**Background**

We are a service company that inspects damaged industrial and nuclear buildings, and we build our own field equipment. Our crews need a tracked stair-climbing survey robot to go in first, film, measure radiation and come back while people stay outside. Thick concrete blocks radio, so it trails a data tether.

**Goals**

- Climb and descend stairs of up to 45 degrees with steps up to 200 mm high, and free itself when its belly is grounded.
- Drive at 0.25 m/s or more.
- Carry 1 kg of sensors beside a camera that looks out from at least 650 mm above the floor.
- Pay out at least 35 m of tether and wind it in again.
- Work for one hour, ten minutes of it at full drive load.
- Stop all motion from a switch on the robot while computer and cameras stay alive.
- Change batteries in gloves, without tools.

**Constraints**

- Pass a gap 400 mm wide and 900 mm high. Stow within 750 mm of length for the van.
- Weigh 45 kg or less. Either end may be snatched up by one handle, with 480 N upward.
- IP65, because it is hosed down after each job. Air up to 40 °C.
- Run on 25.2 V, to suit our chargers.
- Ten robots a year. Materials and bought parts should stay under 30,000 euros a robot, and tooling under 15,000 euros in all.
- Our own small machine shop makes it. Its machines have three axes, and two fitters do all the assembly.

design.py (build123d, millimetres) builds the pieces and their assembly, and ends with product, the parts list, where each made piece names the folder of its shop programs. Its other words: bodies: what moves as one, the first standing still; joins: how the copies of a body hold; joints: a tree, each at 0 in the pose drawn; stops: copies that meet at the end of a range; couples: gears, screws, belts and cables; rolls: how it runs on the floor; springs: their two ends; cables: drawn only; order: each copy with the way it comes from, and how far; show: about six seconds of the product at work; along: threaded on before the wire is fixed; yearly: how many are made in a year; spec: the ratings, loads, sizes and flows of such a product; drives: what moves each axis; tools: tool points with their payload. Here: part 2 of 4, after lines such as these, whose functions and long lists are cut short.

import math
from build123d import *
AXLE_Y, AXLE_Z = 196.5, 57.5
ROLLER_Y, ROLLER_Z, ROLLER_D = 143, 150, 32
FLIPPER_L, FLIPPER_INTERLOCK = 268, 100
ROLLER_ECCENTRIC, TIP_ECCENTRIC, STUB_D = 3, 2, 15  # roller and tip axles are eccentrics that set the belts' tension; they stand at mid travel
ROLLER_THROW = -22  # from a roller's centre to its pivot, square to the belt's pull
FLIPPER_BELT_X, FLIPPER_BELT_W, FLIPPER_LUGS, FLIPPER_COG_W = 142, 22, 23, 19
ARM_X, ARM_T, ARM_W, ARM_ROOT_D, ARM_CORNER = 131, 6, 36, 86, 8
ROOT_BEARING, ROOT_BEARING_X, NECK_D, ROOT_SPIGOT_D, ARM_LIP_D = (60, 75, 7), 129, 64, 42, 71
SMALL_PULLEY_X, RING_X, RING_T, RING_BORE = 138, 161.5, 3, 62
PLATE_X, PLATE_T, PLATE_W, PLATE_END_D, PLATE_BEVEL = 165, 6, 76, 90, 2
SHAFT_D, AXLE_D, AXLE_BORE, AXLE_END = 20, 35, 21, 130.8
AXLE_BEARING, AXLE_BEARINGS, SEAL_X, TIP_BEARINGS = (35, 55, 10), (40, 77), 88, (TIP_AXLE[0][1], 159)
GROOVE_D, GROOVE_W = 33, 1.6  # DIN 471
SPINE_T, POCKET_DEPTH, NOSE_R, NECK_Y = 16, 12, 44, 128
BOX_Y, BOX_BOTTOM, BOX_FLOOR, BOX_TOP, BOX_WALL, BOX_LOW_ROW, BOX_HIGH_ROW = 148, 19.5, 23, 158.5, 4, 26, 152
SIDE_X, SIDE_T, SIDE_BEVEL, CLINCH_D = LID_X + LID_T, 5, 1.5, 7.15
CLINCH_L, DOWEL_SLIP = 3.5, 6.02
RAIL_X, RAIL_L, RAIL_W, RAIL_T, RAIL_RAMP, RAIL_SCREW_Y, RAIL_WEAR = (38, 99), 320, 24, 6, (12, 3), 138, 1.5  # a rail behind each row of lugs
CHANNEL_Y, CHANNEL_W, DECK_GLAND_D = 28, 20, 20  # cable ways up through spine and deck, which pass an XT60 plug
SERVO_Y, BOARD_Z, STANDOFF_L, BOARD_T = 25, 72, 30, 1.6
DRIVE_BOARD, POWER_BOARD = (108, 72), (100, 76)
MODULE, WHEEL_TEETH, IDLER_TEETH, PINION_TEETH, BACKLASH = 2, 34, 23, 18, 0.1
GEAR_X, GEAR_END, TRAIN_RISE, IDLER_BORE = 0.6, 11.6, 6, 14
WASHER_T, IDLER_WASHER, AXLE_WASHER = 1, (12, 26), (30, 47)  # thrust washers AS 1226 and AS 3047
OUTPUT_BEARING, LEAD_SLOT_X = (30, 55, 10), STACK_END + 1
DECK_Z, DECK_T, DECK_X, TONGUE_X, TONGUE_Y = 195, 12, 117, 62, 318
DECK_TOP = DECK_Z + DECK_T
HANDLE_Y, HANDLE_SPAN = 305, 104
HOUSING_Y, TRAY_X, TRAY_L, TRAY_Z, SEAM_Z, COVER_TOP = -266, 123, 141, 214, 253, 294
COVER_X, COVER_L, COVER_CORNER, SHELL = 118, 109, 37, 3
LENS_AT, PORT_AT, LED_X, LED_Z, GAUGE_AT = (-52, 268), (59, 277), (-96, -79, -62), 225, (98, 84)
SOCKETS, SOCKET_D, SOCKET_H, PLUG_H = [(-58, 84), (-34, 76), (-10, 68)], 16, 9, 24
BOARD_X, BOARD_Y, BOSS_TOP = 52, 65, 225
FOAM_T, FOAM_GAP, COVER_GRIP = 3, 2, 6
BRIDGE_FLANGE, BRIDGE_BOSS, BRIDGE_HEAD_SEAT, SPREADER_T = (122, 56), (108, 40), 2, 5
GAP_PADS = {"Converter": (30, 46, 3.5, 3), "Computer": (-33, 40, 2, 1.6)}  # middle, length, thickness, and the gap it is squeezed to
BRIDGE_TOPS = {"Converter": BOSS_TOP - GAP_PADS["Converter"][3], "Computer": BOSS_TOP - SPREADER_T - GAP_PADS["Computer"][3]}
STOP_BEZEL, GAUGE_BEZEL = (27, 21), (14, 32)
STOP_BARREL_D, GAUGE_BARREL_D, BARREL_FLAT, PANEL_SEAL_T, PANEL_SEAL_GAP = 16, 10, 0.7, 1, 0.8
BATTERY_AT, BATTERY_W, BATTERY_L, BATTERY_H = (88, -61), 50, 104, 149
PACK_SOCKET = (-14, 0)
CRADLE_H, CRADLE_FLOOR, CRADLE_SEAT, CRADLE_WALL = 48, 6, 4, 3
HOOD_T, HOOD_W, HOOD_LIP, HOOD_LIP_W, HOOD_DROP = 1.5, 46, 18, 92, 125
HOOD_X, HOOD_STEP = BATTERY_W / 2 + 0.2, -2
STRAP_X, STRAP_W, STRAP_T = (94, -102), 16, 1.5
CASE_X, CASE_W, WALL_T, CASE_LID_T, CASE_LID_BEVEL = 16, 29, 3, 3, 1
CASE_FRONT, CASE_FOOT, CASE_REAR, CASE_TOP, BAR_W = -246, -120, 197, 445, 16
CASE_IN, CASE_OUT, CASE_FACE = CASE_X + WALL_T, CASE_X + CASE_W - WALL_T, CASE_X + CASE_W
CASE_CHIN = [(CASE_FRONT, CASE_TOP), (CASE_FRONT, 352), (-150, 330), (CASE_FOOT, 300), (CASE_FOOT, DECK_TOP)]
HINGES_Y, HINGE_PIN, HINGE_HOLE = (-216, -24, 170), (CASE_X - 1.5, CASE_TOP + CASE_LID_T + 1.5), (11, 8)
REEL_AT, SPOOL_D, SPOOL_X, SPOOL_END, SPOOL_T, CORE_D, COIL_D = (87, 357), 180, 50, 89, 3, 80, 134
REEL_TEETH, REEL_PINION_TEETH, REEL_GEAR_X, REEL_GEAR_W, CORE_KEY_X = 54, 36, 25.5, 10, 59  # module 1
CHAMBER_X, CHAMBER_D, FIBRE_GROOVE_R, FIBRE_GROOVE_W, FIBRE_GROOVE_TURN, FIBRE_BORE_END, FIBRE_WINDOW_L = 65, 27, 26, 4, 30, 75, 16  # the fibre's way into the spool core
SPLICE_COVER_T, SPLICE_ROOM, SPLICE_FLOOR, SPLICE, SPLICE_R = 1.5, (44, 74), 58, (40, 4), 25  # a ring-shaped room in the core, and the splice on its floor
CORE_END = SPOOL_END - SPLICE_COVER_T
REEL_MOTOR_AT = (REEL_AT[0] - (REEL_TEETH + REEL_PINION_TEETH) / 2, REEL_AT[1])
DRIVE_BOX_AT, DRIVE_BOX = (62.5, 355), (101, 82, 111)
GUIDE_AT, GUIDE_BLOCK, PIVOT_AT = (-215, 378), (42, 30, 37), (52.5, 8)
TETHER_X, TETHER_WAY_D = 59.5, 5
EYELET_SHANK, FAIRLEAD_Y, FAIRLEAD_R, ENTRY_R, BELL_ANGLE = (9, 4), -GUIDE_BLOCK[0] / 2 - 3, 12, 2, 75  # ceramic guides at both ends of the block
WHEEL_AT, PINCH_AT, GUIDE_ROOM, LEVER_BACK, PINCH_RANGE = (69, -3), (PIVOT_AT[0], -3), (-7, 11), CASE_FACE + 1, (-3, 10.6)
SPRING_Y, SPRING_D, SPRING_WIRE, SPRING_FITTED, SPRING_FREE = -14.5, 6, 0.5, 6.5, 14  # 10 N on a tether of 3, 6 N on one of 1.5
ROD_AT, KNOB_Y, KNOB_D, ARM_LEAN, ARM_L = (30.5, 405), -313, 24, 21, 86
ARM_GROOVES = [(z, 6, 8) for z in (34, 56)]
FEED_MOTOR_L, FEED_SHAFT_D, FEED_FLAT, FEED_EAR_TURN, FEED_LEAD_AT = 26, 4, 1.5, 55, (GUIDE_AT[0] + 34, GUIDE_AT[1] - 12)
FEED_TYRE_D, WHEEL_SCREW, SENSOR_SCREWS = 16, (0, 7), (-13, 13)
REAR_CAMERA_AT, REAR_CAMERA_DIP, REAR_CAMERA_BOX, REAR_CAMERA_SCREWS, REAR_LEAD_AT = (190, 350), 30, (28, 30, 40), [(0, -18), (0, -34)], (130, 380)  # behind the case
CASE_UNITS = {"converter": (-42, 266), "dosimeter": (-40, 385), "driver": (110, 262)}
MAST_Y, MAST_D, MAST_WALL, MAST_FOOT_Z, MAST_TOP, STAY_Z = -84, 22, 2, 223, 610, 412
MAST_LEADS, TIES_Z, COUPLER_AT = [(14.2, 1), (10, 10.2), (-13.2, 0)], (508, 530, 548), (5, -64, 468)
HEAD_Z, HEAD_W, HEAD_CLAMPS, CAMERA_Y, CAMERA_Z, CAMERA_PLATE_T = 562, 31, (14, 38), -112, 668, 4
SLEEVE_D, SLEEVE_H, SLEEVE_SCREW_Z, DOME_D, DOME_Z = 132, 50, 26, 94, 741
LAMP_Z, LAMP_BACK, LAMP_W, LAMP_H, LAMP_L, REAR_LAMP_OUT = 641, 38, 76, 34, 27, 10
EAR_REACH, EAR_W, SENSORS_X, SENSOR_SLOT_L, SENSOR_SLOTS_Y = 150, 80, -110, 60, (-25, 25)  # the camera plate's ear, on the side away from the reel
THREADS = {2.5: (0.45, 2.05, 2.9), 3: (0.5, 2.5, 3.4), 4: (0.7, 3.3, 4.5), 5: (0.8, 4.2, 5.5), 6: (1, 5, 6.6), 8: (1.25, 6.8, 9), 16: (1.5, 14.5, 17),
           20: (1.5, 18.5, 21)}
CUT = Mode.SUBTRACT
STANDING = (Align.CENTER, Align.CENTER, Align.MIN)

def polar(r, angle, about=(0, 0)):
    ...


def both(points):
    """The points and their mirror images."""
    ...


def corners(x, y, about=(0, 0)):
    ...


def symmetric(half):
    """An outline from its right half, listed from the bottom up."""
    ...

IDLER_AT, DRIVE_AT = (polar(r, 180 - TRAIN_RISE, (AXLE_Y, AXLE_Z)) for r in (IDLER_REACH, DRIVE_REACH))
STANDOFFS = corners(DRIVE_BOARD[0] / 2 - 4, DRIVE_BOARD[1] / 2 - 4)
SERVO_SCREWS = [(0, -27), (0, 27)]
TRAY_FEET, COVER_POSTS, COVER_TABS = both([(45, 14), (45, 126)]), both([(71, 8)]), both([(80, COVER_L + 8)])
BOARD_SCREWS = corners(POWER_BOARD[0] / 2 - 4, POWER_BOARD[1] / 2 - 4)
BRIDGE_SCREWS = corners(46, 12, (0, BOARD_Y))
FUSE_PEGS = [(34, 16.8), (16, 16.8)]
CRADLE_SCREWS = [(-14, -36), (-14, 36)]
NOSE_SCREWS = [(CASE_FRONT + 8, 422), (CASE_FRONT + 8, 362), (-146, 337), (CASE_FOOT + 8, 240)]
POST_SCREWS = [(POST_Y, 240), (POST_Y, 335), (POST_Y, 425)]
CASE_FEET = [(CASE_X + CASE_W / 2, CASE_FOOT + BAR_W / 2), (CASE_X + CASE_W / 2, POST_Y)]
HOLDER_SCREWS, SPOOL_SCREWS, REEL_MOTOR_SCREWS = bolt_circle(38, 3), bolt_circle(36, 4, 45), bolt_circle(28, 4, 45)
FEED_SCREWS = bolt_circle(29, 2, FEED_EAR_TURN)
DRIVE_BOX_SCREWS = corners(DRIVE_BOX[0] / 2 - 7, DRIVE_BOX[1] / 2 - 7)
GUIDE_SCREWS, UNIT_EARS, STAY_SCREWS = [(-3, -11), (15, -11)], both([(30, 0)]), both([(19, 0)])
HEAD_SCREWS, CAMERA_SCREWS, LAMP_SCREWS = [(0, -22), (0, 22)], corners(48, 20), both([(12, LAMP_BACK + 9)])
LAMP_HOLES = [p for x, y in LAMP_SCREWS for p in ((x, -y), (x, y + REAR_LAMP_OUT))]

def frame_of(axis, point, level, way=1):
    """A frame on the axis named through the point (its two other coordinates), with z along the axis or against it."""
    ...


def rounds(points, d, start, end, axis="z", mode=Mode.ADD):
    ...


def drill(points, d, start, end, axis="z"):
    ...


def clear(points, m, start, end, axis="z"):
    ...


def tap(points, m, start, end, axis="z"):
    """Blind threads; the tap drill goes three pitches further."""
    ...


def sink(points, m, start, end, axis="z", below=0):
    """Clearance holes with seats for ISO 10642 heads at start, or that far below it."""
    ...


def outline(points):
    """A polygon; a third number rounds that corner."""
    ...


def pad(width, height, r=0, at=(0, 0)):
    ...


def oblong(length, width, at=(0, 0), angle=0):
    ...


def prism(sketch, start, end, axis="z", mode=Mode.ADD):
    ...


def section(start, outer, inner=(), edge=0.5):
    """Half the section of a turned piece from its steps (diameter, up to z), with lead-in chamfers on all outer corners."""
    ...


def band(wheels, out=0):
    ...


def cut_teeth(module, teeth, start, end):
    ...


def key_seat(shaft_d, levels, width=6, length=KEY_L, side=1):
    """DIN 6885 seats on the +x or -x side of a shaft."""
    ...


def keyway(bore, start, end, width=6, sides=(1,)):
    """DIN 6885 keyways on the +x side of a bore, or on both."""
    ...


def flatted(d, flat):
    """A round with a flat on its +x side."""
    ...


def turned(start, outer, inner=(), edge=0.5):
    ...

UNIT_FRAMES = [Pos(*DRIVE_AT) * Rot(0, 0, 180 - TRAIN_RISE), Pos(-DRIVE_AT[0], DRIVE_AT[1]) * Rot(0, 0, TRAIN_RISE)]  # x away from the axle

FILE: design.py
def make_handle():
    with BuildPart() as handle:
        prism(outline([(61, 0), (61, 20, 6), (38, 42, 10), (-38, 42, 10), (-61, 20, 6), (-61, 0), (-43, 0), (-38, 25, 8), (38, 25, 8), (43, 0)]), -11, 11, "y")
        fillet([e for e in handle.edges() if abs(e.center().Y) > 10 and e.center().Z > 1], 3)
        clear(both([(HANDLE_SPAN / 2, 0)]), 6, 0, 42)
        drill(both([(HANDLE_SPAN / 2, 0)]), 11, 19, 42)
    return handle.part


def cover_plan(inset):
    """Plan of the housing's cover; y counts from its front face."""
    x, cut = COVER_X - inset, COVER_CORNER - 0.6 * inset
    return outline(symmetric([(x - cut, inset, 8 - inset), (x, inset + cut, 8 - inset), (x, COVER_L - inset, 8 - inset)]))


def cheek(side):
    """Frame on a slanted front corner of the cover, with z pointing out."""
    return Plane((side * (COVER_X - COVER_CORNER / 2), COVER_CORNER / 2, SEAM_Z + 19), (1, side, 0), (side, -1, 0)).location


def barrel(d):
    """A panel unit's threaded barrel, or its hole; the flat keeps it from turning."""
    return flatted(d, d / 2 - BARREL_FLAT)


TRAY_HOLES = both([(52, 238)]) + [(CASE_X + CASE_W / 2, 232)]  # cable ways in the rear wall


def make_housing_tray():
    boards = [p for s in (1, -1) for p in corners(*BOARD_SCREWS[0], (s * BOARD_X, BOARD_Y))]
    with BuildPart() as tray:
        prism(pad(2 * TRAY_X, TRAY_L, 9, (0, TRAY_L / 2)), TRAY_Z, SEAM_Z)
        fillet(tray.edges().group_by(Axis.Z)[0], 3)
        fillet(tray.edges().group_by(Axis.Z)[-1], 1)
        prism(pad(2 * (TRAY_X - SHELL), TRAY_L - 2 * SHELL, 6, (0, TRAY_L / 2)), TRAY_Z + SHELL, SEAM_Z - SHELL, mode=CUT)
        prism(cover_plan(SHELL), SEAM_Z - SHELL, SEAM_Z, mode=CUT)
        prism(pad(BRIDGE_BOSS[0] + 1, BRIDGE_BOSS[1] + 1, 3.5, (0, BOARD_Y)), TRAY_Z, TRAY_Z + SHELL, mode=CUT)  # window for the heat bridge
        rounds(TRAY_FEET, 14, DECK_TOP, BOSS_TOP + 1)
        drill(TRAY_FEET, 3.4, DECK_TOP, BOSS_TOP - 1)
        rounds(boards, 7, TRAY_Z + SHELL, BOSS_TOP)
        drill(boards, 2.3, BOSS_TOP - 8.6, BOSS_TOP)
        rounds(COVER_POSTS, 11, TRAY_Z + SHELL, SEAM_Z)
        rounds(COVER_TABS, 9, SEAM_Z - 10, SEAM_Z - 1)
        drill(COVER_TABS, 2.3, SEAM_Z - 8, SEAM_Z)
        drill(COVER_POSTS, 7, TRAY_Z, SEAM_Z - COVER_GRIP)
        drill(COVER_POSTS, 3.4, TRAY_Z, SEAM_Z)
        drill([(x, LED_Z) for x in LED_X], 3.2, 0, SHELL, "y")
        for x in LED_X:
            prism(oblong(8, 3.6, (x, LED_Z)), 0, 1, "y", CUT)
        drill(TRAY_HOLES, 12, TRAY_L - SHELL, TRAY_L, "y")
    return tray.part


def make_heat_bridge():
    """Leads the 12 W of computer and converters through the tray's floor into the deck, on which it lies in heat paste; the floor is sealed on its flange."""
    with BuildPart() as bridge:
        prism(pad(*BRIDGE_FLANGE, 8, (0, BOARD_Y)), DECK_TOP, TRAY_Z)
        prism(pad(*BRIDGE_BOSS, 3, (0, BOARD_Y)), TRAY_Z, BRIDGE_TOPS["Converter"])
        prism(pad(*BRIDGE_FLANGE, at=(-BRIDGE_FLANGE[0] / 2, BOARD_Y)), BRIDGE_TOPS["Computer"], BOSS_TOP, mode=CUT)
        tap(BRIDGE_SCREWS, 4, DECK_TOP, DECK_TOP + 7.1)
    return bridge.part


def make_gap_pad(use):
    x, length, thickness, gap = GAP_PADS[use]
    start = BRIDGE_TOPS[use] - (thickness - gap) / 2
    with BuildPart() as filler:
        prism(pad(length, BRIDGE_BOSS[1] - 2, at=(x, BOARD_Y)), start, start + thickness)
    return filler.part


def make_housing_cover():
    with BuildPart() as cover:
        prism(cover_plan(0), SEAM_Z, COVER_TOP)
        fillet(cover.edges().group_by(Axis.Z)[-1], 4)
        prism(cover_plan(SHELL), SEAM_Z, COVER_TOP - SHELL, mode=CUT)
        # lens boss, whose chin hangs in front of the tray
        boss = frame_of("y", LENS_AT, 0, -1)
        revolve(boss * (Plane.XZ * outline([(0, -SHELL), (25, -SHELL), (25, 0.5), (22.5, 4, 8), (22.5, 12, 2), (0, 12)])), boss.z_axis)
        prism(pad(60, 20, at=(LENS_AT[0], SEAM_Z - 10)), -0.3, SHELL, "y", CUT)
        drill([LENS_AT], 38.3, -12, -4, "y")
        drill([LENS_AT], 24.3, -4, SHELL, "y")
        drill([PORT_AT], 10.3, 0, SHELL, "y")
        # recess for the stop switch, hole for the start button
        with Locations(cheek(1) * Pos(0, 0, -8)):
            Box(44, 35, 14)
        with Locations(cheek(1)):
            Box(38, 29, 24, mode=CUT)
        extrude(cheek(1) * barrel(STOP_BARREL_D + 0.3), -16, mode=CUT)
        with Locations(cheek(-1)):
            Cylinder(16.3 / 2, 8, mode=CUT)
        # trough under the case's chin, with the loudspeaker's opening
        prism(pad(46, 72, 7, (29, 68)), COVER_TOP - 9, COVER_TOP - 1)
        prism(pad(40, 66, 4, (29, 68)), COVER_TOP - 6, COVER_TOP, mode=CUT)
        fillet(cover.faces().sort_by(Axis.Z)[-1].inner_wires().edges(), 2)
        prism(pad(28, 34, 2, (25, 82)), COVER_TOP - 6, COVER_TOP - 4)  # raised panel behind the loudspeaker
        prism(pad(30.4, 18.4, 2, (29, 50)), COVER_TOP - 9, COVER_TOP, mode=CUT)
        prism(Pos(*GAUGE_AT) * barrel(GAUGE_BARREL_D + 0.3), COVER_TOP - SHELL, COVER_TOP, mode=CUT)
        drill(SOCKETS, SOCKET_D + 0.3, COVER_TOP - SHELL, COVER_TOP)
        # rear tabs and front spigots seat on the tray, with the foam squeezed by a third
        for x, y in COVER_TABS:
            prism(pad(16, 16, 2, (x, y - 2)), SEAM_Z, SEAM_Z + COVER_GRIP)
        drill(COVER_TABS, 3.4, SEAM_Z, SEAM_Z + COVER_GRIP)
        prism(cover_plan(-0.3), SEAM_Z, SEAM_Z + FOAM_GAP, mode=CUT)
        rounds(COVER_POSTS, 11, SEAM_Z + FOAM_GAP, COVER_TOP - 2)
        rounds(COVER_POSTS, 6, SEAM_Z, SEAM_Z + FOAM_GAP)
        drill(COVER_POSTS, 2.3, SEAM_Z, SEAM_Z + 9)
    return cover.part


def make_housing_gasket():
    with BuildPart() as gasket:
        prism(cover_plan(0), 0, FOAM_T)
        prism(cover_plan(SHELL + 1), 0, FOAM_T, mode=CUT)
        rounds(COVER_POSTS, 13, 0, FOAM_T)
        drill(COVER_POSTS, 6.2, 0, FOAM_T)
    return gasket.part


def make_front_camera():
    return turned(-32, [(24, 0), (38, 9)], [(0, 7), (24, 9)], 0.8)


def make_wide_lens():
    with BuildPart() as lens:
        revolve(Plane.XZ * outline([(0, 7), (11.9, 7), (11.9, 8), (6, 11, 12), (0, 11)]))
    return lens.part


def make_microphone():
    return turned(-10, [(10, 0), (15, 2)], [(0, 1), (6, 2)], 0.3)


def make_start_button():
    return turned(-18, [(16, 0), (22, 2), (16, 4)])


def panel_unit(bezel, barrel_d, depth):
    """A bezel that the nut on its barrel draws down on a flat seal."""
    with BuildPart() as unit:
        prism(barrel(barrel_d), -depth, PANEL_SEAL_GAP)
        prism(pad(*bezel, 1), PANEL_SEAL_GAP, 3)
    return unit.part


def make_panel_seal(bezel, barrel_d):
    start = (PANEL_SEAL_GAP - PANEL_SEAL_T) / 2
    with BuildPart() as seal:
        prism(pad(*bezel, 1) - barrel(barrel_d), start, start + PANEL_SEAL_T)
    return seal.part


def make_stop_switch():
    with BuildPart() as switch:
        add(panel_unit(STOP_BEZEL, STOP_BARREL_D, 16))
        prism(pad(22, 20, 2), 3, 6)
        drill([(0, 0)], 6.1, -4, 6)
    return switch.part


def make_stop_lever():
    with BuildPart() as lever:
        revolve(section(-3.9, [(6, 6.1), (14, 8)], edge=0))
        prism(oblong(27, 8, angle=-20), 8, 13)
    return lever.part


def make_charge_gauge():
    with BuildPart() as gauge:
        add(panel_unit(GAUGE_BEZEL, GAUGE_BARREL_D, 10))
        add(make_gauge_bar(), mode=CUT)
    return gauge.part


def make_gauge_bar():
    with BuildPart() as bar:
        prism(pad(7, 25), 2.2, 3)
        prism(pad(9, 27), 1.5, 2.2)
    return bar.part


def make_loudspeaker():
    with BuildPart() as speaker:
        prism(pad(30, 18, 2), -8, 0)
        prism(pad(36, 24, 1), 0, 2)
    return speaker.part


def gland(thread, length, flats, bore):
    with BuildPart() as body:
        revolve(section(-length, [(thread, 0), (flats - 3, 20)], [(bore, 20)], 1))
        for z, height in ((0, 4), (7, 9)):
            with BuildSketch(Plane.XY.offset(z)):
                RegularPolygon(flats / 2, 6, major_radius=False, rotation=30)
                Circle(bore / 2, mode=CUT)
            extrude(amount=height)
    return body.part


def make_deck_gland():
    return gland(DECK_GLAND_D, 8, 24, 9.5)


def make_panel_socket():
    """Goes in from inside with its leads on; a sealing ring in its flange bears on the cover."""
    return turned(-SHELL - 6, [(21, -SHELL), (SOCKET_D, SOCKET_H)], [(0, 2), (12, SOCKET_H)])


def make_cable_plug():
    return turned(3.5, [(19, 13), (15, PLUG_H)], [(SOCKET_D, SOCKET_H), (0, PLUG_H)], 1)


def make_grommet(bore=7):
    return turned(-2, [(16, 0), (12, SHELL), (16, SHELL + 2)], [(bore, SHELL + 2)])


def board(size, holes):
    with BuildPart() as card:
        prism(pad(*size), 0, BOARD_T)
        drill(holes, 3.2, 0, BOARD_T)
    return card.part


def make_power_board():
    with BuildPart() as card:
        add(board(POWER_BOARD, BOARD_SCREWS))
        drill(FUSE_PEGS, 2.4, 0, BOARD_T)
    return card.part


def make_drive_board():
    return board(DRIVE_BOARD, STANDOFFS)


def make_computer():
    """Its processor lies underneath, on a heat spreader."""
    with BuildPart() as computer:
        add(board(POWER_BOARD, BOARD_SCREWS))
        prism(pad(80, 52, 2), -SPREADER_T, 0)
        prism(pad(51, 30, 1, (0, -6)), BOARD_T, 6)
        with Locations((0, 29, BOARD_T)), GridLocations(19, 0, 4, 1):
            Box(16, 16, 13, align=STANDING)
    return computer.part


def make_servo_drive():
    with BuildPart() as drive:
        prism(pad(44, 62, 3), 0, 3)
        prism(pad(44, 44, 2), 3, 20)
        clear(SERVO_SCREWS, 3, 0, 3)
    return drive.part


# ---------------------------------------------------------------- batteries

def make_battery():
    with BuildPart() as pack:
        Box(BATTERY_W, BATTERY_L, BATTERY_H)
        fillet(pack.edges(), 2.5)
        drill([PACK_SOCKET], 16, BATTERY_L / 2 - 11, BATTERY_L / 2, "y")
    return pack.part


def make_battery_plug():
    with BuildPart() as plug:
        revolve(section(-10, [(16, 0), (19, 6), (16, 20)]))
        rounds([(0, 13)], 11, 0, 16, "y")
    return plug.part


def make_battery_cradle():
    """The hood's inner wall slides in beside the pack; the strap passes under the floor."""
    with BuildPart() as cradle:
        prism(pad(BATTERY_W + HOOD_T + 1 + 2 * CRADLE_WALL, BATTERY_L + 2 * CRADLE_WALL, 3, (-HOOD_T / 2, 0)), 0, CRADLE_H)
        prism(pad(BATTERY_W + 0.6, BATTERY_L + 0.6, 1), CRADLE_FLOOR, CRADLE_H, mode=CUT)
        prism(pad(2 * HOOD_T + 0.6, HOOD_W + 0.6, at=(-HOOD_X, 0)), CRADLE_FLOOR, CRADLE_H, mode=CUT)
        prism(pad(26, 2 * BATTERY_L, at=(10, 0)), 0, 2, mode=CUT)
        drill(CRADLE_SCREWS, 9, CRADLE_SEAT, CRADLE_FLOOR)
        sink(CRADLE_SCREWS, 4, CRADLE_SEAT, 0)
    return cradle.part


def make_battery_hood():
    x = HOOD_X
    with BuildPart() as hood:
        prism(outline([(-x, -HOOD_DROP), (-x, 0, HOOD_T), (x, 0, HOOD_T), (x, -HOOD_LIP), (x + HOOD_T, -HOOD_LIP), (x + HOOD_T, HOOD_T, 2 * HOOD_T),
                       (-x - HOOD_T, HOOD_T, 2 * HOOD_T), (-x - HOOD_T, -HOOD_DROP)]), -HOOD_LIP_W / 2, HOOD_LIP_W / 2, "y")
        for s in (1, -1):
            prism(pad(60, 60, 3, (HOOD_STEP - 30, s * (HOOD_W / 2 + 30))), -HOOD_DROP, HOOD_T, mode=CUT)
    return hood.part


def make_battery_strap():
    top = CRADLE_FLOOR + BATTERY_H
    half = [(BATTERY_L / 2 + CRADLE_WALL, 2.05, 0.05), (BATTERY_L / 2 + CRADLE_WALL, CRADLE_H, 0.05), (BATTERY_L / 2 - 2.5, top + HOOD_T - 2.5, 2.5)]
    with BuildPart() as strap:
        prism(band(symmetric(half), STRAP_T), -STRAP_W / 2, STRAP_W / 2, "x")
        prism(band(symmetric(half)), -STRAP_W / 2, STRAP_W / 2, "x", CUT)
    return strap.part


# ---------------------------------------------------------------- reel case, reel and tether guide

def moved(points, to):
    return [(to[0] + x, to[1] + y) for x, y in points]

def case_wall():
    prism(outline(CASE_CHIN + [(CASE_REAR, DECK_TOP), (CASE_REAR, CASE_TOP)]), 0, WALL_T)
    clear(NOSE_SCREWS + POST_SCREWS + moved(HOLDER_SCREWS, REEL_AT), 3, 0, WALL_T)
    drill([REEL_AT], 30.2, 0, WALL_T)


def make_inner_wall():
    with BuildPart() as wall:
        case_wall()
        drill([REEL_MOTOR_AT], 18.4, 0, WALL_T)
        clear(moved(REEL_MOTOR_SCREWS, REEL_MOTOR_AT) + moved(DRIVE_BOX_SCREWS, DRIVE_BOX_AT), 3, 0, WALL_T)
        clear([p for at in CASE_UNITS.values() for p in moved(UNIT_EARS, at)], 3, 0, WALL_T)
        clear(moved(STAY_SCREWS, (MAST_Y, STAY_Z)), 4, 0, WALL_T)
        drill([(y + s * HINGE_HOLE[1], HINGE_PIN[1] - HINGE_HOLE[0]) for y in HINGES_Y for s in (1, -1)], 3, 0, WALL_T)
        drill([(DRIVE_BOX_AT[0], REEL_AT[1] - 29)], 14, 0, WALL_T)  # motor lead and fibre
        clear([polar(z, -REAR_CAMERA_DIP, REAR_CAMERA_AT) for _, z in REAR_CAMERA_SCREWS], 3, 0, WALL_T)
        drill([REAR_LEAD_AT], 12, 0, WALL_T)
    return wall.part


def make_outer_wall():
    with BuildPart() as wall:
        case_wall()
        clear(moved(GUIDE_SCREWS, GUIDE_AT), 3, 0, WALL_T)
        drill([FEED_LEAD_AT], 12, 0, WALL_T)
    return wall.part


def case_bar(points, screws, foot):
    width = CASE_OUT - CASE_IN
    prism(outline(points), 0, width)
    tap(screws, 3, 0, 7)
    tap(screws, 3, width, width - 7)
    tap([(foot[1], width / 2)], 6, DECK_TOP, DECK_TOP + 15, "y")


def make_case_nose():
    middle = (CASE_OUT - CASE_IN) / 2
    front = [(*p, 12) if 1 < k < 4 else p for k, p in enumerate(CASE_CHIN)]
    with BuildPart() as bar:
        case_bar(front + [(CASE_FOOT + BAR_W, DECK_TOP), (CASE_FOOT + BAR_W, 307), (-142, 345), (CASE_FRONT + BAR_W, 365, 8), (CASE_FRONT + BAR_W, CASE_TOP)], NOSE_SCREWS, CASE_FEET[0])
        drill([(ROD_AT[1], middle)], 12, CASE_FRONT, CASE_FRONT + BAR_W, "x")  # the guide rod's bush
        tap([(ROD_AT[1] + z, middle) for z in SENSOR_SCREWS], 3, CASE_FRONT + BAR_W, CASE_FRONT + BAR_W - 7, "x")
        drill([(TRAY_HOLES[2][1], middle)], 9, CASE_FOOT, CASE_FOOT + BAR_W, "x")  # cable way
    return bar.part


def make_case_post():
    with BuildPart() as bar:
        case_bar([(CASE_REAR - BAR_W, DECK_TOP), (CASE_REAR, DECK_TOP), (CASE_REAR, CASE_TOP), (CASE_REAR - BAR_W, CASE_TOP)], POST_SCREWS, CASE_FEET[1])
        prism(pad(22, 28, 8, (CASE_REAR, CASE_TOP)), 0, CASE_OUT - CASE_IN, mode=CUT)  # a finger hooks under the lid here
    return bar.part


def make_case_lid():
    with BuildPart() as lid:
        prism(pad(CASE_W, CASE_REAR - CASE_FRONT, 2, (CASE_X + CASE_W / 2, (CASE_REAR + CASE_FRONT) / 2)), 0, CASE_LID_T)
        chamfer(lid.edges().group_by(Axis.Z)[-1], CASE_LID_BEVEL)
        drill([(HINGE_PIN[0] + HINGE_HOLE[0], y + s * HINGE_HOLE[1]) for y in HINGES_Y for s in (1, -1)], 3, 0, CASE_LID_T)
    return lid.part


def make_hinge_fixed_leaf():
    with BuildPart() as leaf:
        prism(pad(1.5, 14.5, at=(0.75, -10.25)), -19, 19, "y")
        for start, end in ((-19, -7), (7, 19)):
            rounds([(0, 0)], 4, start, end, "y")
            prism(pad(1.5, 4, at=(0.75, -2)), start, end, "y")
        rounds([(0, 0)], 2, -7, 7, "y")
        clear(both([(HINGE_HOLE[1], -HINGE_HOLE[0])]), 3, 0, 1.5, "x")
    return leaf.part


def make_hinge_moving_leaf():
    with BuildPart() as leaf:
        prism(pad(14.5, 1.5, at=(10.25, -0.75)), -19, 19, "y")
        rounds([(0, 0)], 4, -6.9, 6.9, "y")
        prism(pad(4, 1.5, at=(2, -0.75)), -6.9, 6.9, "y")
        drill([(0, 0)], 2.04, -7, 7, "y")
        clear([(HINGE_HOLE[0], s * HINGE_HOLE[1]) for s in (1, -1)], 3, -1.5, 0)
    return leaf.part


def case_unit(length, height):
    with BuildPart() as unit:
        prism(pad(length, height, 3), 0, 20)
        chamfer(unit.edges().group_by(Axis.Z)[-1], 1)
        drill(UNIT_EARS, 3, 0, 7)
    return unit.part


def make_media_converter():
    return case_unit(90, 56)


def make_dosimeter():
    return case_unit(72, 26)


def make_reel_driver():
    return case_unit(72, 50)


def make_rear_camera():
    """Driving camera for the end that leads while tether is laid; it sees both flippers and the floor at their tips."""
    width, height, length = REAR_CAMERA_BOX
    with BuildPart() as camera:
        prism(pad(width, height, 3), -length, 0)
        revolve(section(0, [(27, 9)], [(0, 7), (24, 9)]))
        drill(REAR_CAMERA_SCREWS, 3, -width / 2, 7 - width / 2, "x")
    return camera.part


def make_bearing_holder():
    with BuildPart() as holder:
        revolve(section(-WALL_T, [(30, 0), (46, 6)], [(22, 1), (23.99, 6)]))
        drill(HOLDER_SCREWS, 3, 0, 6)
    return holder.part


def make_reel_axle():
    """The rotary joint screws into one end; its pigtail runs along the bore and out of the window into the spool core."""
    start = CASE_X - 2
    with BuildPart() as axle:
        revolve(section(start, [(STUB_D - 0.04, SPOOL_END)]))
        drill([(0, 0)], 8, start, start + 10)
        drill([(0, 0)], THREADS[8][1], start, FIBRE_BORE_END)
        key_seat(STUB_D, [REEL_GEAR_X + REEL_GEAR_W / 2, CORE_KEY_X], 5, 10)
        prism(oblong(FIBRE_WINDOW_L, FIBRE_GROOVE_W, (0, FIBRE_BORE_END - FIBRE_WINDOW_L / 2), 90), -STUB_D, -2, "x", CUT)
        tap([(0, 0)], 5, SPOOL_END, SPOOL_END - 8.3)
    return axle.part


def make_reel_gear():
    end = REEL_GEAR_X + REEL_GEAR_W
    with BuildPart() as wheel:
        revolve(section(REEL_GEAR_X, [(REEL_TEETH + 2, end)], [(STUB_D - 0.12, end)], 0.3))
        cut_teeth(1, REEL_TEETH, REEL_GEAR_X, end)
        keyway(STUB_D, REEL_GEAR_X, end, 5)
    return wheel.part


def make_reel_pinion():
    end = REEL_GEAR_X + REEL_GEAR_W
    with BuildPart() as pinion:
        revolve(section(REEL_GEAR_X, [(REEL_PINION_TEETH + 2, end), (18, end + 6)], [(8, end + 6)], 0.3))
        cut_teeth(1, REEL_PINION_TEETH, REEL_GEAR_X, end)
        drill([(0, end + 3)], 3, 0, 9, "x")
    return pinion.part


def make_reel_motor():
    with BuildPart() as motor:
        revolve(section(-88, [(30, -74), (36, 0), (18, 2)], [(0, -10), (8.05, 2)]))
        drill(REEL_MOTOR_SCREWS, 3, -7, 0)
    return motor.part


def make_reel_motor_shaft():
    with BuildPart() as shaft:
        rounds([(0, 0)], 7.97, -9.9, 5)
        prism(flatted(7.97, 3), 5, 25)
    return shaft.part


def make_rotary_joint_rotor():
    return turned(CASE_X - 10, [(12, CASE_X - 2), (8, CASE_X + 6)], [(3.2, CASE_X + 6)], 0.3)


def make_rotary_joint_stator():
    with BuildPart() as stator:
        revolve(section(CASE_X - 46, [(14, CASE_X - 10.1)]))
        prism(pad(5.6, 10, at=(0, -5)), CASE_X - 42, CASE_X - 36)
    return stator.part


def make_drive_box():
    """Cover over the reel motor; the rotary joint floats in a socket inside, whose slot holds its lug against turning."""
    length, height, depth = DRIVE_BOX
    joint = [(REEL_AT[0] - DRIVE_BOX_AT[0], REEL_AT[1] - DRIVE_BOX_AT[1])]
    with BuildPart() as box:
        prism(pad(length, height, 5), -depth, 0)
        fillet(box.edges().group_by(Axis.Z)[0], 3)
        prism(outline(symmetric([(12, height / 2), (10.5, height / 2 + 1.5)])), 3 - depth, 0)  # raised band
        prism(pad(length - 2 * SHELL, height - 2 * SHELL, 2), SHELL - depth, 0, mode=CUT)
        rounds(DRIVE_BOX_SCREWS, 10, -14, 0)
        drill(DRIVE_BOX_SCREWS, 2.3, -10, 0)
        rounds(joint, 21, SHELL - depth, -32)
        drill(joint, 14.8, -46.3, -32)
        drill(joint, 10, SHELL - depth, -46)
        prism(pad(6, 14, at=(joint[0][0], -7)), -90, -32, mode=CUT)  # the fibre's way out
    return box.part


def make_spool_flange():
    with BuildPart() as flange:
        rounds([(0, 0)], SPOOL_D, 0, SPOOL_T)
        for k in range(12):
            prism(oblong(48, 7, polar(56, 30 * k + 15), 30 * k + 15), 0, SPOOL_T, mode=CUT)
        drill([(0, 0)], 20.5, 0, SPOOL_T)
        clear(SPOOL_SCREWS, 4, 0, SPOOL_T)
    return flange.part


def fibre_groove():
    """A half circle that meets the core's round and the room about the axle on a tangent."""
    centre = polar(FIBRE_GROOVE_R - CORE_D / 2, FIBRE_GROOVE_TURN)
    return Edge.make_three_point_arc(*[polar(FIBRE_GROOVE_R, FIBRE_GROOVE_TURN + a, centre) for a in (0, 90, 180)])


def make_spool_core():
    """The groove leads the tether, whose braid is bonded in it, and the pigtail into a ring-shaped room; there lie the splice and 0.8 m of spare fibre from each, in loops of radius 24 to 35."""
    start = SPOOL_X + SPOOL_T
    with BuildPart() as core:
        revolve(section(start, [(CORE_D, CORE_END)], [(STUB_D, CHAMBER_X), (CHAMBER_D, CORE_END)]))
        revolve(section(SPLICE_FLOOR, [(SPLICE_ROOM[1], CORE_END)], [(SPLICE_ROOM[0], CORE_END)], 0), mode=CUT)
        keyway(STUB_D, start, CHAMBER_X, 5)
        tap(SPOOL_SCREWS, 4, start, start + 8)
        tap(SPOOL_SCREWS, 4, CORE_END, CORE_END - 8)
        with BuildSketch(Plane.XY.offset(CORE_END)):
            SlotArc(fibre_groove(), FIBRE_GROOVE_W)
        extrude(amount=-FIBRE_GROOVE_W, mode=CUT)
    return core.part


def make_splice_cover():
    """Shuts the splice room behind the outer flange's slots."""
    with BuildPart() as cover:
        rounds([(0, 0)], CORE_D - 1, 0, SPLICE_COVER_T)
        drill([(0, 0)], 20.5, 0, SPLICE_COVER_T)
        clear(SPOOL_SCREWS, 4, 0, SPLICE_COVER_T)
    return cover.part


def make_fibre_splice():
    with BuildPart() as splice:
        prism(pad(*SPLICE, at=(0, -SPLICE_R)), SPLICE_FLOOR, SPLICE_FLOOR + SPLICE[1])
    return splice.part


def make_spool_spacer():
    """Between the outer bearing's inner ring and the core."""
    end = SPOOL_X + SPOOL_T - 0.05
    return turned(CASE_OUT - 1, [(19, end)], [(STUB_D, end)], 0.3)


def make_spool_cap():
    return turned(0, [(20, SPOOL_T), (25, SPOOL_T + 2)], [(5.5, SPOOL_T + 2)], 0.3)


def make_tether_coil():
    return turned(SPOOL_X + SPOOL_T, [(COIL_D, SPOOL_END)], [(CORE_D, SPOOL_END)], 0)


TETHER_ENTRY, TETHER_EXIT = frame_of("y", (TETHER_X, 0), GUIDE_BLOCK[0] / 2), frame_of("y", (TETHER_X, 0), FAIRLEAD_Y, -1)


def make_eyelet(flare):
    """A ceramic guide with a shank, and a bell mouth of that radius that opens along z."""
    (shank, length), bore = EYELET_SHANK, TETHER_WAY_D / 2
    with BuildPart() as eyelet:
        with BuildSketch(Plane.XZ):
            with BuildLine():
                lip = CenterArc((bore + flare, 0), flare, 180, -BELL_ANGLE) @ 1
                collar = shank / 2 + 1.5
                rim = max(collar, lip.X + 1)
                Polyline(lip, (rim, lip.Y), (rim, lip.Y - 1.5), (collar, 0), (shank / 2, 0), (shank / 2, -length), (bore + 0.5, -length), (bore, 1 - length), (bore, 0))
            make_face()
        revolve(axis=Axis.Z)
    return eyelet.part


def make_guide_block():
    """The tether runs straight through, between the measuring wheel and the pinch roller; it touches only their tyres and the two ceramic guides."""
    length, height, width = GUIDE_BLOCK
    with BuildPart() as block:
        prism(pad(length, height, 2), CASE_FACE, CASE_FACE + width, "x")
        chamfer(block.edges().group_by(Axis.X)[-1], 1.5)
        prism(outline(moved([(-8, 0), (0, 0), (0, -3)], (CASE_FACE + width, height / 2))), -length, length, "y", CUT)
        prism(pad(12, 26, 1.5, (CASE_FACE + 21, 2)), height / 2 - 1, height / 2, mode=CUT)  # sunk panel on top
        rounds([(TETHER_X, 0)], 14, FAIRLEAD_Y, -length / 2, "y")
        drill([(TETHER_X, 0)], TETHER_WAY_D + 1.5, FAIRLEAD_Y, length / 2, "y")
        with Locations(TETHER_ENTRY, TETHER_EXIT):
            Cylinder(EYELET_SHANK[0] / 2 + 0.1, 2 * EYELET_SHANK[1] + 0.4, mode=CUT)
        drill(moved(FEED_SCREWS, WHEEL_AT), 2.3, -height / 2, 8.5 - height / 2)
        prism(pad(20, GUIDE_ROOM[1] - GUIDE_ROOM[0], at=(WHEEL_AT[1], sum(GUIDE_ROOM) / 2)), CASE_FACE, WHEEL_AT[0] + 9, "x", CUT)
        prism(pad(24, GUIDE_ROOM[1] - GUIDE_ROOM[0], at=(PIVOT_AT[1] - 4.5, sum(GUIDE_ROOM) / 2)), CASE_FACE, TETHER_X, "x", CUT)
        prism(pad(8, 4.6, at=(SPRING_Y, 0)), CASE_FACE, TETHER_X, "x", CUT)
        drill([(SPRING_Y, 0)], SPRING_D + 0.6, CASE_FACE, CASE_FACE + 11, "x")
        drill([WHEEL_AT], 10.2, -height / 2, 0)
        clear([PIVOT_AT], 3, -height / 2, height / 2)
        drill(GUIDE_SCREWS, 2.3, CASE_FACE, CASE_FACE + 10, "x")
    return block.part


def make_pinch_lever():
    """A fork for the roller, with a tongue and a pip for the spring; its back rocks between two stops on the case wall."""
    (floor, roof), nose, seat = GUIDE_ROOM, PINCH_AT[1] - 7.8, CASE_FACE + SPRING_FITTED
    with BuildPart() as lever:
        prism(outline([(LEVER_BACK, nose), (PIVOT_AT[0] + 3, nose, 1), (PIVOT_AT[0] + 4, PIVOT_AT[1] + 6, 3), (LEVER_BACK, PIVOT_AT[1] + 6)]), floor + 0.25, roof - 0.25)
        prism(pad(20, 12, at=PINCH_AT), -4.6, 4.6, mode=CUT)
        prism(pad(8, 4, at=(SPRING_Y + 1, 0)), seat, seat + 2.5, "x")
        rounds([(SPRING_Y, 0)], 3, seat - 2, seat, "x")
        drill([PIVOT_AT, PINCH_AT], 3.2, floor, roof)
    return lever.part


def make_pinch_spring():
    return turned(0, [(SPRING_D, SPRING_FITTED)], [(SPRING_D - 2 * SPRING_WIRE, SPRING_FITTED)], 0)


def make_measuring_wheel():
    """Its tyre, which is stretched on, draws the tether off the reel and pushes it out with up to 5 N; the motor's encoder counts the length."""
    with BuildPart() as wheel:
        revolve(section(-4.5, [(12, 10)], [(FEED_SHAFT_D, 10)], 0.3))
        drill([WHEEL_SCREW], 3, -8, 0, "x")
    return wheel.part


def make_pinch_roller():
    return turned(-4.35, [(7.5, 4.35)], [(3.1, 4.35)], 0.3)


def make_feed_motor():
    face = -GUIDE_BLOCK[1] / 2
    with BuildPart() as motor:
        revolve(section(face - FEED_MOTOR_L, [(22, face), (10, -6)]))
        prism(oblong(37, 10, angle=FEED_EAR_TURN), face - 2, face)
        drill([(0, 0)], FEED_SHAFT_D + 0.04, -16, -6)
        drill(FEED_SCREWS, 3.2, face - 2, face)
    return motor.part


def make_feed_motor_shaft():
    with BuildPart() as shaft:
        rounds([(0, 0)], FEED_SHAFT_D - 0.03, -15.9, 3)
        prism(flatted(FEED_SHAFT_D - 0.03, FEED_FLAT), 3, 10)
    return shaft.part


def make_angle_sensor():
    """Reads the magnet on the guide rod, and shuts the rod's head in."""
    with BuildPart() as sensor:
        prism(pad(22, 34, 4), -BAR_W - 14, -BAR_W)
        drill([(0, 0)], 18.5, -BAR_W - 4.4, -BAR_W)
        drill([(0, 0)], 8, -BAR_W - 8, -BAR_W)
        clear([(0, z) for z in SENSOR_SCREWS], 3, -BAR_W - 14, -BAR_W)
    return sensor.part


def make_guide_bush():
    return turned(-BAR_W - 1, [(18, -BAR_W), (12.04, -2)], [(10.03, -2)], 0.3)


def make_guide_rod():
    return turned(-BAR_W - 4.1, [(14, -BAR_W - 1.1), (9.95, 0), (9, CASE_FRONT - KNOB_Y + 4)])


def make_guide_knob():
    """The arm's socket lies along z."""
    with BuildPart() as knob:
        Sphere(KNOB_D / 2)
        split(bisect_by=Plane.XY.offset(0.2 - KNOB_D / 2))
        rounds([(0, 0)], 12, 0, 21)
        drill([(0, 0)], 8, 7, 21)
        with Locations(Rot(90 - ARM_LEAN, 0, 0) * Pos(0, 0, -4)):
            Cylinder(9.1 / 2, KNOB_D, align=STANDING, mode=CUT)
    return knob.part


def make_guide_arm():
    """Hangs from the knob; the tether leaves the robot through the eye at its end."""
    with BuildPart() as arm:
        revolve(section(8, [(7.95, 21), (11, 40), (14, 78), (9, ARM_L)], edge=0))
        for z, width, d in ARM_GROOVES:
            revolve(section(z, [(16, z + width)], [(d, z + width)], 0), mode=CUT)
        tap([(0, 0)], 5, ARM_L, ARM_L - 9.5)
    return arm.part


def make_guide_eye():
    with BuildPart() as eye:
        revolve(section(-8, [(5, 0), (9, 3)]))
        with Locations((0, 0, 15)):
            Torus(8.5, 6, rotation=(90, 0, 0))
    return eye.part


# ---------------------------------------------------------------- mast

def make_mast():
    return turned(0, [(MAST_D, MAST_TOP - MAST_FOOT_Z)], [(MAST_D - 2 * MAST_WALL, MAST_TOP - MAST_FOOT_Z)], 0)


def make_mast_foot():
    floor = MAST_FOOT_Z - DECK_TOP
    with BuildPart() as foot:
        revolve(section(0, [(31, floor + 34)], [(0, floor), (MAST_D + 0.1, floor + 34)]))
        drill([(0, 0)], 8, 0, floor)
        drill([(0, floor + 20)], 4, -16, 0, "x")
    return foot.part


def make_mast_stay():
    with BuildPart() as stay:
        prism(outline([(CASE_X, -25), (CASE_X, 25), (2, 25, 3), (-18, 10, 6), (-18, -10, 6), (2, -25, 3)]), -8, 8)
        drill([(0, 0)], MAST_D + 0.1, -8, 8)
        drill([(0, 0)], 4, -18, 0, "x")
        tap(STAY_SCREWS, 4, CASE_X, CASE_X - 9, "x")
    return stay.part


def make_mast_head():
    """Bracket that carries the camera ahead of the mast; x counts from the mast's axis."""
    top, reach, bore = CAMERA_Z - CAMERA_PLATE_T, CAMERA_Y - MAST_Y, MAST_D + 0.25
    with BuildPart() as head:
        prism(outline([(-17, HEAD_Z, 3), (17, HEAD_Z, 3), (17, MAST_TOP + 4, 3), (reach + 34, MAST_TOP + 14, 8), (reach + 34, top), (reach - 34, top), (reach - 34, top - 20, 3), (-17, HEAD_Z + 30, 20)]), -HEAD_W / 2, HEAD_W / 2)
        drill([(0, 0)], bore, HEAD_Z, MAST_TOP, "y")
        with Locations(frame_of("y", (0, 0), MAST_TOP)):
            Cone(bore / 2, 0, 0.3 * bore, align=STANDING, mode=CUT)
        drill([(0, HEAD_Z + z) for z in HEAD_CLAMPS], 4, 0, HEAD_W / 2)
        tap([(reach + y, 0) for _, y in HEAD_SCREWS], 5, top, top - 9, "y")
    return head.part


def make_camera_plate():
    """Its ear carries the sensors beside the dome, on screws or straps through two slots."""
    with BuildPart() as plate:
        rounds([(0, 0)], SLEEVE_D + 2, 0, CAMERA_PLATE_T)
        prism(pad(EAR_REACH, EAR_W, 8, (-EAR_REACH / 2, 0)), 0, CAMERA_PLATE_T)
        for y in SENSOR_SLOTS_Y:
            prism(oblong(SENSOR_SLOT_L, THREADS[5][2], (SENSORS_X, y)), 0, CAMERA_PLATE_T, mode=CUT)
        sink(HEAD_SCREWS, 5, CAMERA_PLATE_T, 0)
        sink(LAMP_HOLES, 4, CAMERA_PLATE_T, 0)
        clear(CAMERA_SCREWS, 4, 0, CAMERA_PLATE_T)
        drill([(34, 0)], 12, 0, CAMERA_PLATE_T)  # camera lead
    return plate.part


def make_camera_sleeve():
    with BuildPart() as sleeve:
        revolve(section(0, [(SLEEVE_D, SLEEVE_H)], [(SLEEVE_D - 6, SLEEVE_H)]))
        for axis in "xy":
            clear([(0, SLEEVE_SCREW_Z)], 3, -SLEEVE_D, SLEEVE_D, axis)
    return sleeve.part


def make_camera_body():
    r = SLEEVE_D / 2 - 3.05
    with BuildPart() as body:
        revolve(Plane.XZ * outline([(0, 0), (r, 0), (r, SLEEVE_H + 2), (r - 8, SLEEVE_H + 9, 4), (DOME_D / 2 + 0.1, SLEEVE_H + 9), (DOME_D / 2 + 0.1, SLEEVE_H), (44, SLEEVE_H), (44, 30), (0, 30)]))
        drill([(0, 0)], DOME_D + 10, SLEEVE_H + 7.5, SLEEVE_H + 9)  # sunk ring round the dome's foot, with its seam
        revolve(section(SLEEVE_H + 6.5, [(DOME_D + 10, SLEEVE_H + 9)], [(DOME_D + 8, SLEEVE_H + 9)], 0), mode=CUT)
        drill([(0, 0)], 12.1, 20, 30)
        drill(CAMERA_SCREWS, 4, 0, 8)
        for axis in "xy":
            for s in (1, -1):
                drill([(0, SLEEVE_SCREW_Z)], 3, s * (r - 7), s * (r + 1), axis)
    return body.part


def make_camera_dome():
    skirt = CAMERA_Z + SLEEVE_H - DOME_Z
    with BuildPart() as dome:
        with BuildSketch(Plane.XZ):
            with BuildLine():
                for r in (DOME_D / 2, DOME_D / 2 - 2):
                    CenterArc((0, 0), r, 0, 90)
                Polyline((DOME_D / 2, 0), (DOME_D / 2, skirt), (DOME_D / 2 - 2, skirt), (DOME_D / 2 - 2, 0))
                Line((0, DOME_D / 2), (0, DOME_D / 2 - 2))
            make_face()
        revolve(axis=Axis.Z)
    return dome.part


def make_camera_yoke():
    """The black liner that pans inside the dome, with a slot for the lens."""
    floor, r = CAMERA_Z + 30 - DOME_Z, DOME_D / 2 - 3.5
    with BuildPart() as yoke:
        with BuildSketch(Plane.XZ):
            with BuildLine():
                CenterArc((0, 0), r, 0, 90)
                Polyline((0, r), (0, floor - 9.9), (6, floor - 9.9), (6, floor + 0.1), (r, floor + 0.1), (r, 0))
            make_face()
        revolve(axis=Axis.Z)
        drill([(0, 0)], 68, -20.1, 20.1, "x")
        prism(pad(70, 80, at=(-17, 10)), -16, 16, "x", CUT)
        drill([(0, 0)], 8.1, -27, 27, "x")
    return yoke.part


def make_camera_block():
    with BuildPart() as block:
        prism(pad(46, 40, 10), -20, 20, "x")
        rounds([(0, 0)], 8, -26.9, 26.9, "x")
        rounds([(0, 0)], 30, -38, 0, "y")
        drill([(0, 0)], 24, -38, -36, "y")
    return block.part


def make_cable_tie():
    """Holds the three leads on the mast; its head lies toward +x."""
    mast = (0, 0, MAST_D / 2)
    loop = [mast, (*MAST_LEADS[0], 3), (*MAST_LEADS[1], 3), mast, (*MAST_LEADS[2], 2)]
    with BuildPart() as tie:
        prism(band(loop, 1.2), -2.3, 2.3)
        prism(pad(5, 6, at=(MAST_LEADS[0][0] + 6, MAST_LEADS[0][1])), -3.5, 3.5)
        prism(band(loop), -4, 4, mode=CUT)
    return tie.part


def make_mast_coupler():
    return turned(-20, [(8, -13), (12, 13), (8, 20)], [(6, 20)])


def make_lamp_body():
    """Shines along +y; the boss on top is screwed under the camera plate."""
    front, top = LAMP_BACK + LAMP_L, CAMERA_Z - CAMERA_PLATE_T - LAMP_Z
    with BuildPart() as body:
        prism(oblong(LAMP_W, LAMP_H), LAMP_BACK, front, "y")
        fillet(body.edges().group_by(Axis.Y)[0], 5)
        chamfer(body.edges().group_by(Axis.Y)[-1], 2)
        prism(oblong(LAMP_W - 8, LAMP_H - 8), front - 3, front, "y", CUT)
        prism(oblong(LAMP_W + 2, LAMP_H + 2) - oblong(LAMP_W - 1.2, LAMP_H - 1.2), front - 9, front - 8, "y", CUT)  # seam of the front ring
        for s in (1, -1):  # sunk screws in both ends
            drill([(LAMP_BACK + 11, 0)], 5.5, s * (LAMP_W / 2 - 1.5), s * LAMP_W / 2, "x")
            rounds([(LAMP_BACK + 11, 0)], 4.5, s * (LAMP_W / 2 - 1.5), s * (LAMP_W / 2 - 0.3), "x")
        prism(pad(36, 10, 3, (0, LAMP_SCREWS[0][1])), 10, top)
        drill(LAMP_SCREWS, 4, top - 9, top)
    return body.part


def make_lamp_bezel():
    front = LAMP_BACK + LAMP_L
    with BuildPart() as bezel:
        prism(oblong(LAMP_W - 8.1, LAMP_H - 8.1), front - 3, front, "y")
        prism(oblong(LAMP_W - 12, LAMP_H - 12), front - 3, front, "y", CUT)
        prism(oblong(44, LAMP_H - 11), front - 3, front - 1, "y")
        prism(oblong(43, 19) - oblong(39.6, 15.6), front - 1, front, "y")
        drill(both([(12, 0)]), 15.1, front - 3, front, "y")
    return bezel.part


def make_lamp_emitter():
    return turned(0, [(15, 3)], edge=1)


# ---------------------------------------------------------------- standard parts

CAP_HEADS = {3: 5.5, 4: 7, 5: 8.5, 6: 10}
BUTTON_HEADS = {2.5: 4.7, 3: 5.7, 4: 7.6, 5: 9.5, 8: 14}


def make_screw(standard):
    """A screw by its standard's name, bearing on z = 0."""
    kind, size = standard.split()
    d, length = (float(v) for v in size.lstrip("M").split("x"))
    tip = [(0, -length), (0.1 * d, -length), (d / 2, 0.8 * d - length)] if kind == "TAPPING" else [(0, -length), (0.38 * d, -length), (d / 2, 0.12 * d - length)]
    if kind == "ISO4762":
        head = [(d / 2, 0), (CAP_HEADS[d] / 2, 0), (CAP_HEADS[d] / 2, 0.9 * d), (0.45 * CAP_HEADS[d], d)]
    elif kind == "ISO7380":
        head = [(d / 2, 0), (BUTTON_HEADS[d] / 2, 0), (0.45 * BUTTON_HEADS[d], 0.22 * d), (0.22 * BUTTON_HEADS[d], 0.55 * d)]
    elif kind == "ISO10642":
        head = [(d / 2, -0.62 * d), (1.12 * d, 0)]
    elif kind == "TAPPING":
        head = [(d / 2, 0), (0.95 * d, 0), (0.95 * d, 0.48 * d), (0.62 * d, 0.83 * d)]
    else:
        head = [(d / 2, 0)]
    with BuildPart() as screw:
        revolve(Plane.XZ * outline(tip + head + [(0, head[-1][1])]))
        with BuildSketch(Plane.XY.offset(head[-1][1])):
            RegularPolygon({"ISO4762": 0.4, "ISO4026": 0.25}.get(kind, 0.3) * d, 6, major_radius=False)
        extrude(amount=-0.4 * d, mode=CUT)
    return screw.part


def make_nut(d, flats, height):
    with BuildPart() as nut:
        with BuildSketch():
            RegularPolygon(flats / 2, 6, major_radius=False)
            Circle(d / 2, mode=CUT)
        extrude(amount=height)
    return nut.part


def make_lid_nut():
    """Its head bears on the lid's inner face and its shank ends short of the outer, so the screw clamps lid and side plate together."""
    return turned(-8, [(10, 0), (CLINCH_D + 0.04, CLINCH_L)], [(0, CLINCH_L - 9), (5, CLINCH_L)], 0.3)


def make_shaft_o_ring():
    with BuildPart() as ring:
        Torus(10.75, 0.9)
    return ring.part


def make_standoff():
    with BuildPart() as post:
        add(make_nut(3, 5.5, STANDOFF_L))
        rounds([(0, 0)], 3, -6, STANDOFF_L - 8)
    return post.part


def make_eye_bolt():
    with BuildPart() as bolt:
        revolve(section(-11, [(6, 0), (17, 5)]))
        with Locations((0, 0, 17)):
            Torus(12, 2.6, rotation=(90, 0, 0))
    return bolt.part


def make_key(width, length, plan=oblong):
    with BuildPart() as key:
        prism(plan(length, width), 0, width)
    return key.part


def make_ring(bore, outside, length):
    return turned(0, [(outside, length)], [(bore, length)], 0)


def make_pin(d, length):
    return turned(0, [(d, length)])


def make_inner_ring(bore, outside, width):
    return turned(0, [(bore + 0.32 * (outside - bore), width)], [(bore, width)], 0.3)


def make_outer_ring(bore, outside, width):
    """With the balls and shields."""
    return turned(0, [(outside, width)], [(outside - 0.32 * (outside - bore), 0.3), (bore + 0.32 * (outside - bore) + 0.1, width - 0.3), (outside - 0.32 * (outside - bore), width)], 0.3)


def make_shaft_seal():
    return turned(0, [(AXLE_BEARING[1], 7)], [(51, 4), (40, 7)], 0.3)


def make_circlip():
    with BuildPart() as clip:
        revolve(section(0, [(39, 1.5)], [(GROOVE_D, 1.5)], 0))
        prism(pad(10, 4, at=(-18, 0)), 0, 1.5, mode=CUT)
    return clip.part


def make_shaft_bush():
    return turned(-1.5, [(30, 0), (23.02, 15)], [(SHAFT_D + 0.02, 15)], 0.3)


def make_thrust_washer(bore, outside):
    return make_ring(bore + 0.1, outside, WASHER_T)


def make_idler_bush():
    return turned(0, [(IDLER_BORE + 0.03, 10)], [(12.05, 10)], 0.3)


SCREWS = {
    "Spine screw": "ISO4762 M5x20", "Seam screw": "ISO4762 M4x20", "Box screw": "ISO4762 M4x16", "Unit screw": "ISO4762 M4x16", "Axle housing screw": "ISO4762 M4x16", "Lid screw": "ISO10642 M4x12",
    "Side plate screw": "ISO7380 M5x12", "Roller stud": "ISO4026 M5x20", "Rail screw": "ISO10642 M4x12", "Cup screw": "ISO4762 M4x12", "Spline screw": "ISO4762 M3x30",
    "Brake screw": "ISO4762 M3x16", "Encoder screw": "ISO7380 M2.5x6", "Servo drive screw": "ISO4762 M3x10", "Drive board screw": "ISO4762 M3x8",
    "Pulley screw": "ISO7380 M4x40", "Hub screw": "ISO10642 M5x12", "Shaft bolt": "ISO7380 M8x20", "Block screw": "ISO4762 M3x35", "Arm screw": "ISO7380 M5x12",
    "Cap screw": "ISO10642 M3x12", "Deck screw": "ISO10642 M5x25", "Handle screw": "ISO4762 M6x30", "Tray screw": "TAPPING 4.2x25", "Cover screw": "TAPPING 2.9x13",
    "Board screw": "TAPPING 2.9x9.5", "Cradle screw": "ISO10642 M4x12", "Case foot screw": "ISO4762 M6x25", "Wall screw": "ISO7380 M3x8", "Holder screw": "ISO7380 M3x8",
    "Case unit screw": "ISO7380 M3x8", "Reel motor screw": "ISO7380 M3x8", "Hinge screw": "ISO7380 M3x5", "Drive box screw": "TAPPING 2.9x9.5", "Guide screw": "TAPPING 2.9x9.5",
    "Pinch screw": "ISO7380 M3x35", "Pinion set screw": "ISO4026 M3x6", "Spool screw": "ISO7380 M4x10", "Spool bolt": "ISO7380 M5x12", "Mast foot screw": "ISO10642 M8x25",
    "Mast set screw": "ISO4026 M4x4", "Stay screw": "ISO7380 M4x10", "Head screw": "ISO10642 M5x12", "Lamp screw": "ISO10642 M4x12", "Camera screw": "ISO4762 M4x10",
    "Sleeve screw": "ISO7380 M3x8", "Wheel set screw": "ISO4026 M3x4", "Sensor screw": "ISO4762 M3x20", "Wave generator screw": "ISO7380 M4x8",
    "Ring screw": "ISO10642 M3x12", "Grease plug": "ISO7380 M5x8", "Head clamp screw": "ISO4762 M4x6", "Bridge screw": "ISO4762 M4x16",
    "Feed motor screw": "TAPPING 2.9x9.5", "Rear camera screw": "ISO7380 M3x8",
}
BEARINGS = {"Output bearing": OUTPUT_BEARING, "Rotor bearing": (10, 19, 5), "Axle bearing": AXLE_BEARING, "Root bearing": ROOT_BEARING, "Tip bearing": (15, 24, 5), "Reel bearing": (15, 24, 5)}

# ---------------------------------------------------------------- places
# Copies 1 to 4: left rear, left front, right front, right rear. Units 1 and 3 drive the tracks, 2 the front and 4 the rear flippers.

FLIP, HALF_TURN = Rot(180, 0, 0), Rot(0, 0, 180)
LEFT = Plane.YZ.location
SIDES = [LEFT, HALF_TURN * LEFT]
CORNERS = [side * at for side in SIDES for at in (Pos(AXLE_Y, AXLE_Z), Pos(-AXLE_Y, AXLE_Z) * HALF_TURN)]
DRIVEN, IDLE = CORNERS[::2], CORNERS[1::2]
UNITS = [side * at for side in SIDES for at in UNIT_FRAMES]
THROWS = list(zip(CORNERS, (-1, 1, -1, 1)))  # each tip axle's centre lies under its screws
TIPS = [at * Pos(FLIPPER_L, s * TIP_ECCENTRIC) * Rot(0, 0, 90 * s) for at, s in THROWS]
FLIPPER_BELTS = [at * Rot(0, 0, s * math.degrees(TIP_ECCENTRIC / FLIPPER_L)) * Pos(0, 0, FLIPPER_BELT_X + FLIPPER_BELT_W) * FLIP for at, s in THROWS]
RINGS = [at * Pos(0, 0, RING_X) for pair in zip(CORNERS, TIPS) for at in pair]
BLOCKS = [at * frame_of("z", (FLIPPER_L / 2, 0), x, way) for at in CORNERS for x, way in ((ARM_X + ARM_T, 1), (PLATE_X, -1))]
ROLLERS = [side * Pos(s * ROLLER_Y, ROLLER_Z) * Rot(0, 0, 90 + s * (90 + ROLLER_THROW)) for side in SIDES for s in (1, -1)]
ROLLER_HALVES = [at * frame_of("z", (0, 0), x, way) for at in ROLLERS for x, way in ((SPINE_T + 0.3, 1), (SIDE_X - 0.3, -1))]


def meshed(turn, bearing, teeth, next_teeth):
    """How far the next gear, which lies at that bearing, is turned to mesh."""
    return bearing + 180 + 180 / next_teeth - (turn - bearing) * teeth / next_teeth


TRAINS = [(1, 180 - TRAIN_RISE), (-1, TRAIN_RISE)]
IDLERS = [side * Pos(s * IDLER_AT[0], IDLER_AT[1]) * Rot(0, 0, meshed(0, a, WHEEL_TEETH, IDLER_TEETH)) for side in SIDES for s, a in TRAINS]
PINIONS = [side * Pos(s * DRIVE_AT[0], DRIVE_AT[1]) * Rot(0, 0, meshed(meshed(0, a, WHEEL_TEETH, IDLER_TEETH), a, IDLER_TEETH, PINION_TEETH)) for side in SIDES for s, a in TRAINS]
SERVOS = [side * Pos(s * SERVO_Y, BOARD_Z, SPINE_T) for side in SIDES for s in (1, -1)]
STACKS = [side * Pos(0, BOARD_Z, SPINE_T) for side in SIDES]
RAILS = [Pos(s * x, 0, BOX_BOTTOM) * FLIP * Rot(0, 0, 90) for s in (1, -1) for x in RAIL_X]
DECK, HOUSING, GUIDE = Pos(0, 0, DECK_Z), Pos(0, HOUSING_Y), Pos(0, *GUIDE_AT)
BOARDS = [HOUSING * Pos(s * BOARD_X, BOARD_Y, BOSS_TOP) for s in (1, -1)]
LENS, STOP = HOUSING * frame_of("y", LENS_AT, -4, -1), HOUSING * cheek(1) * Pos(0, 0, -12)
GAUGE_SEAT = HOUSING * Pos(*GAUGE_AT, COVER_TOP)
CRADLES = [Pos(*BATTERY_AT, DECK_TOP), Pos(-BATTERY_AT[0], BATTERY_AT[1], DECK_TOP) * HALF_TURN]
PACK_Z = DECK_TOP + CRADLE_FLOOR + BATTERY_H / 2
PACKS = [Pos(s * BATTERY_AT[0], BATTERY_AT[1], PACK_Z) * Rot(0, turn, 0) for s, turn in ((1, 0), (-1, 180))]
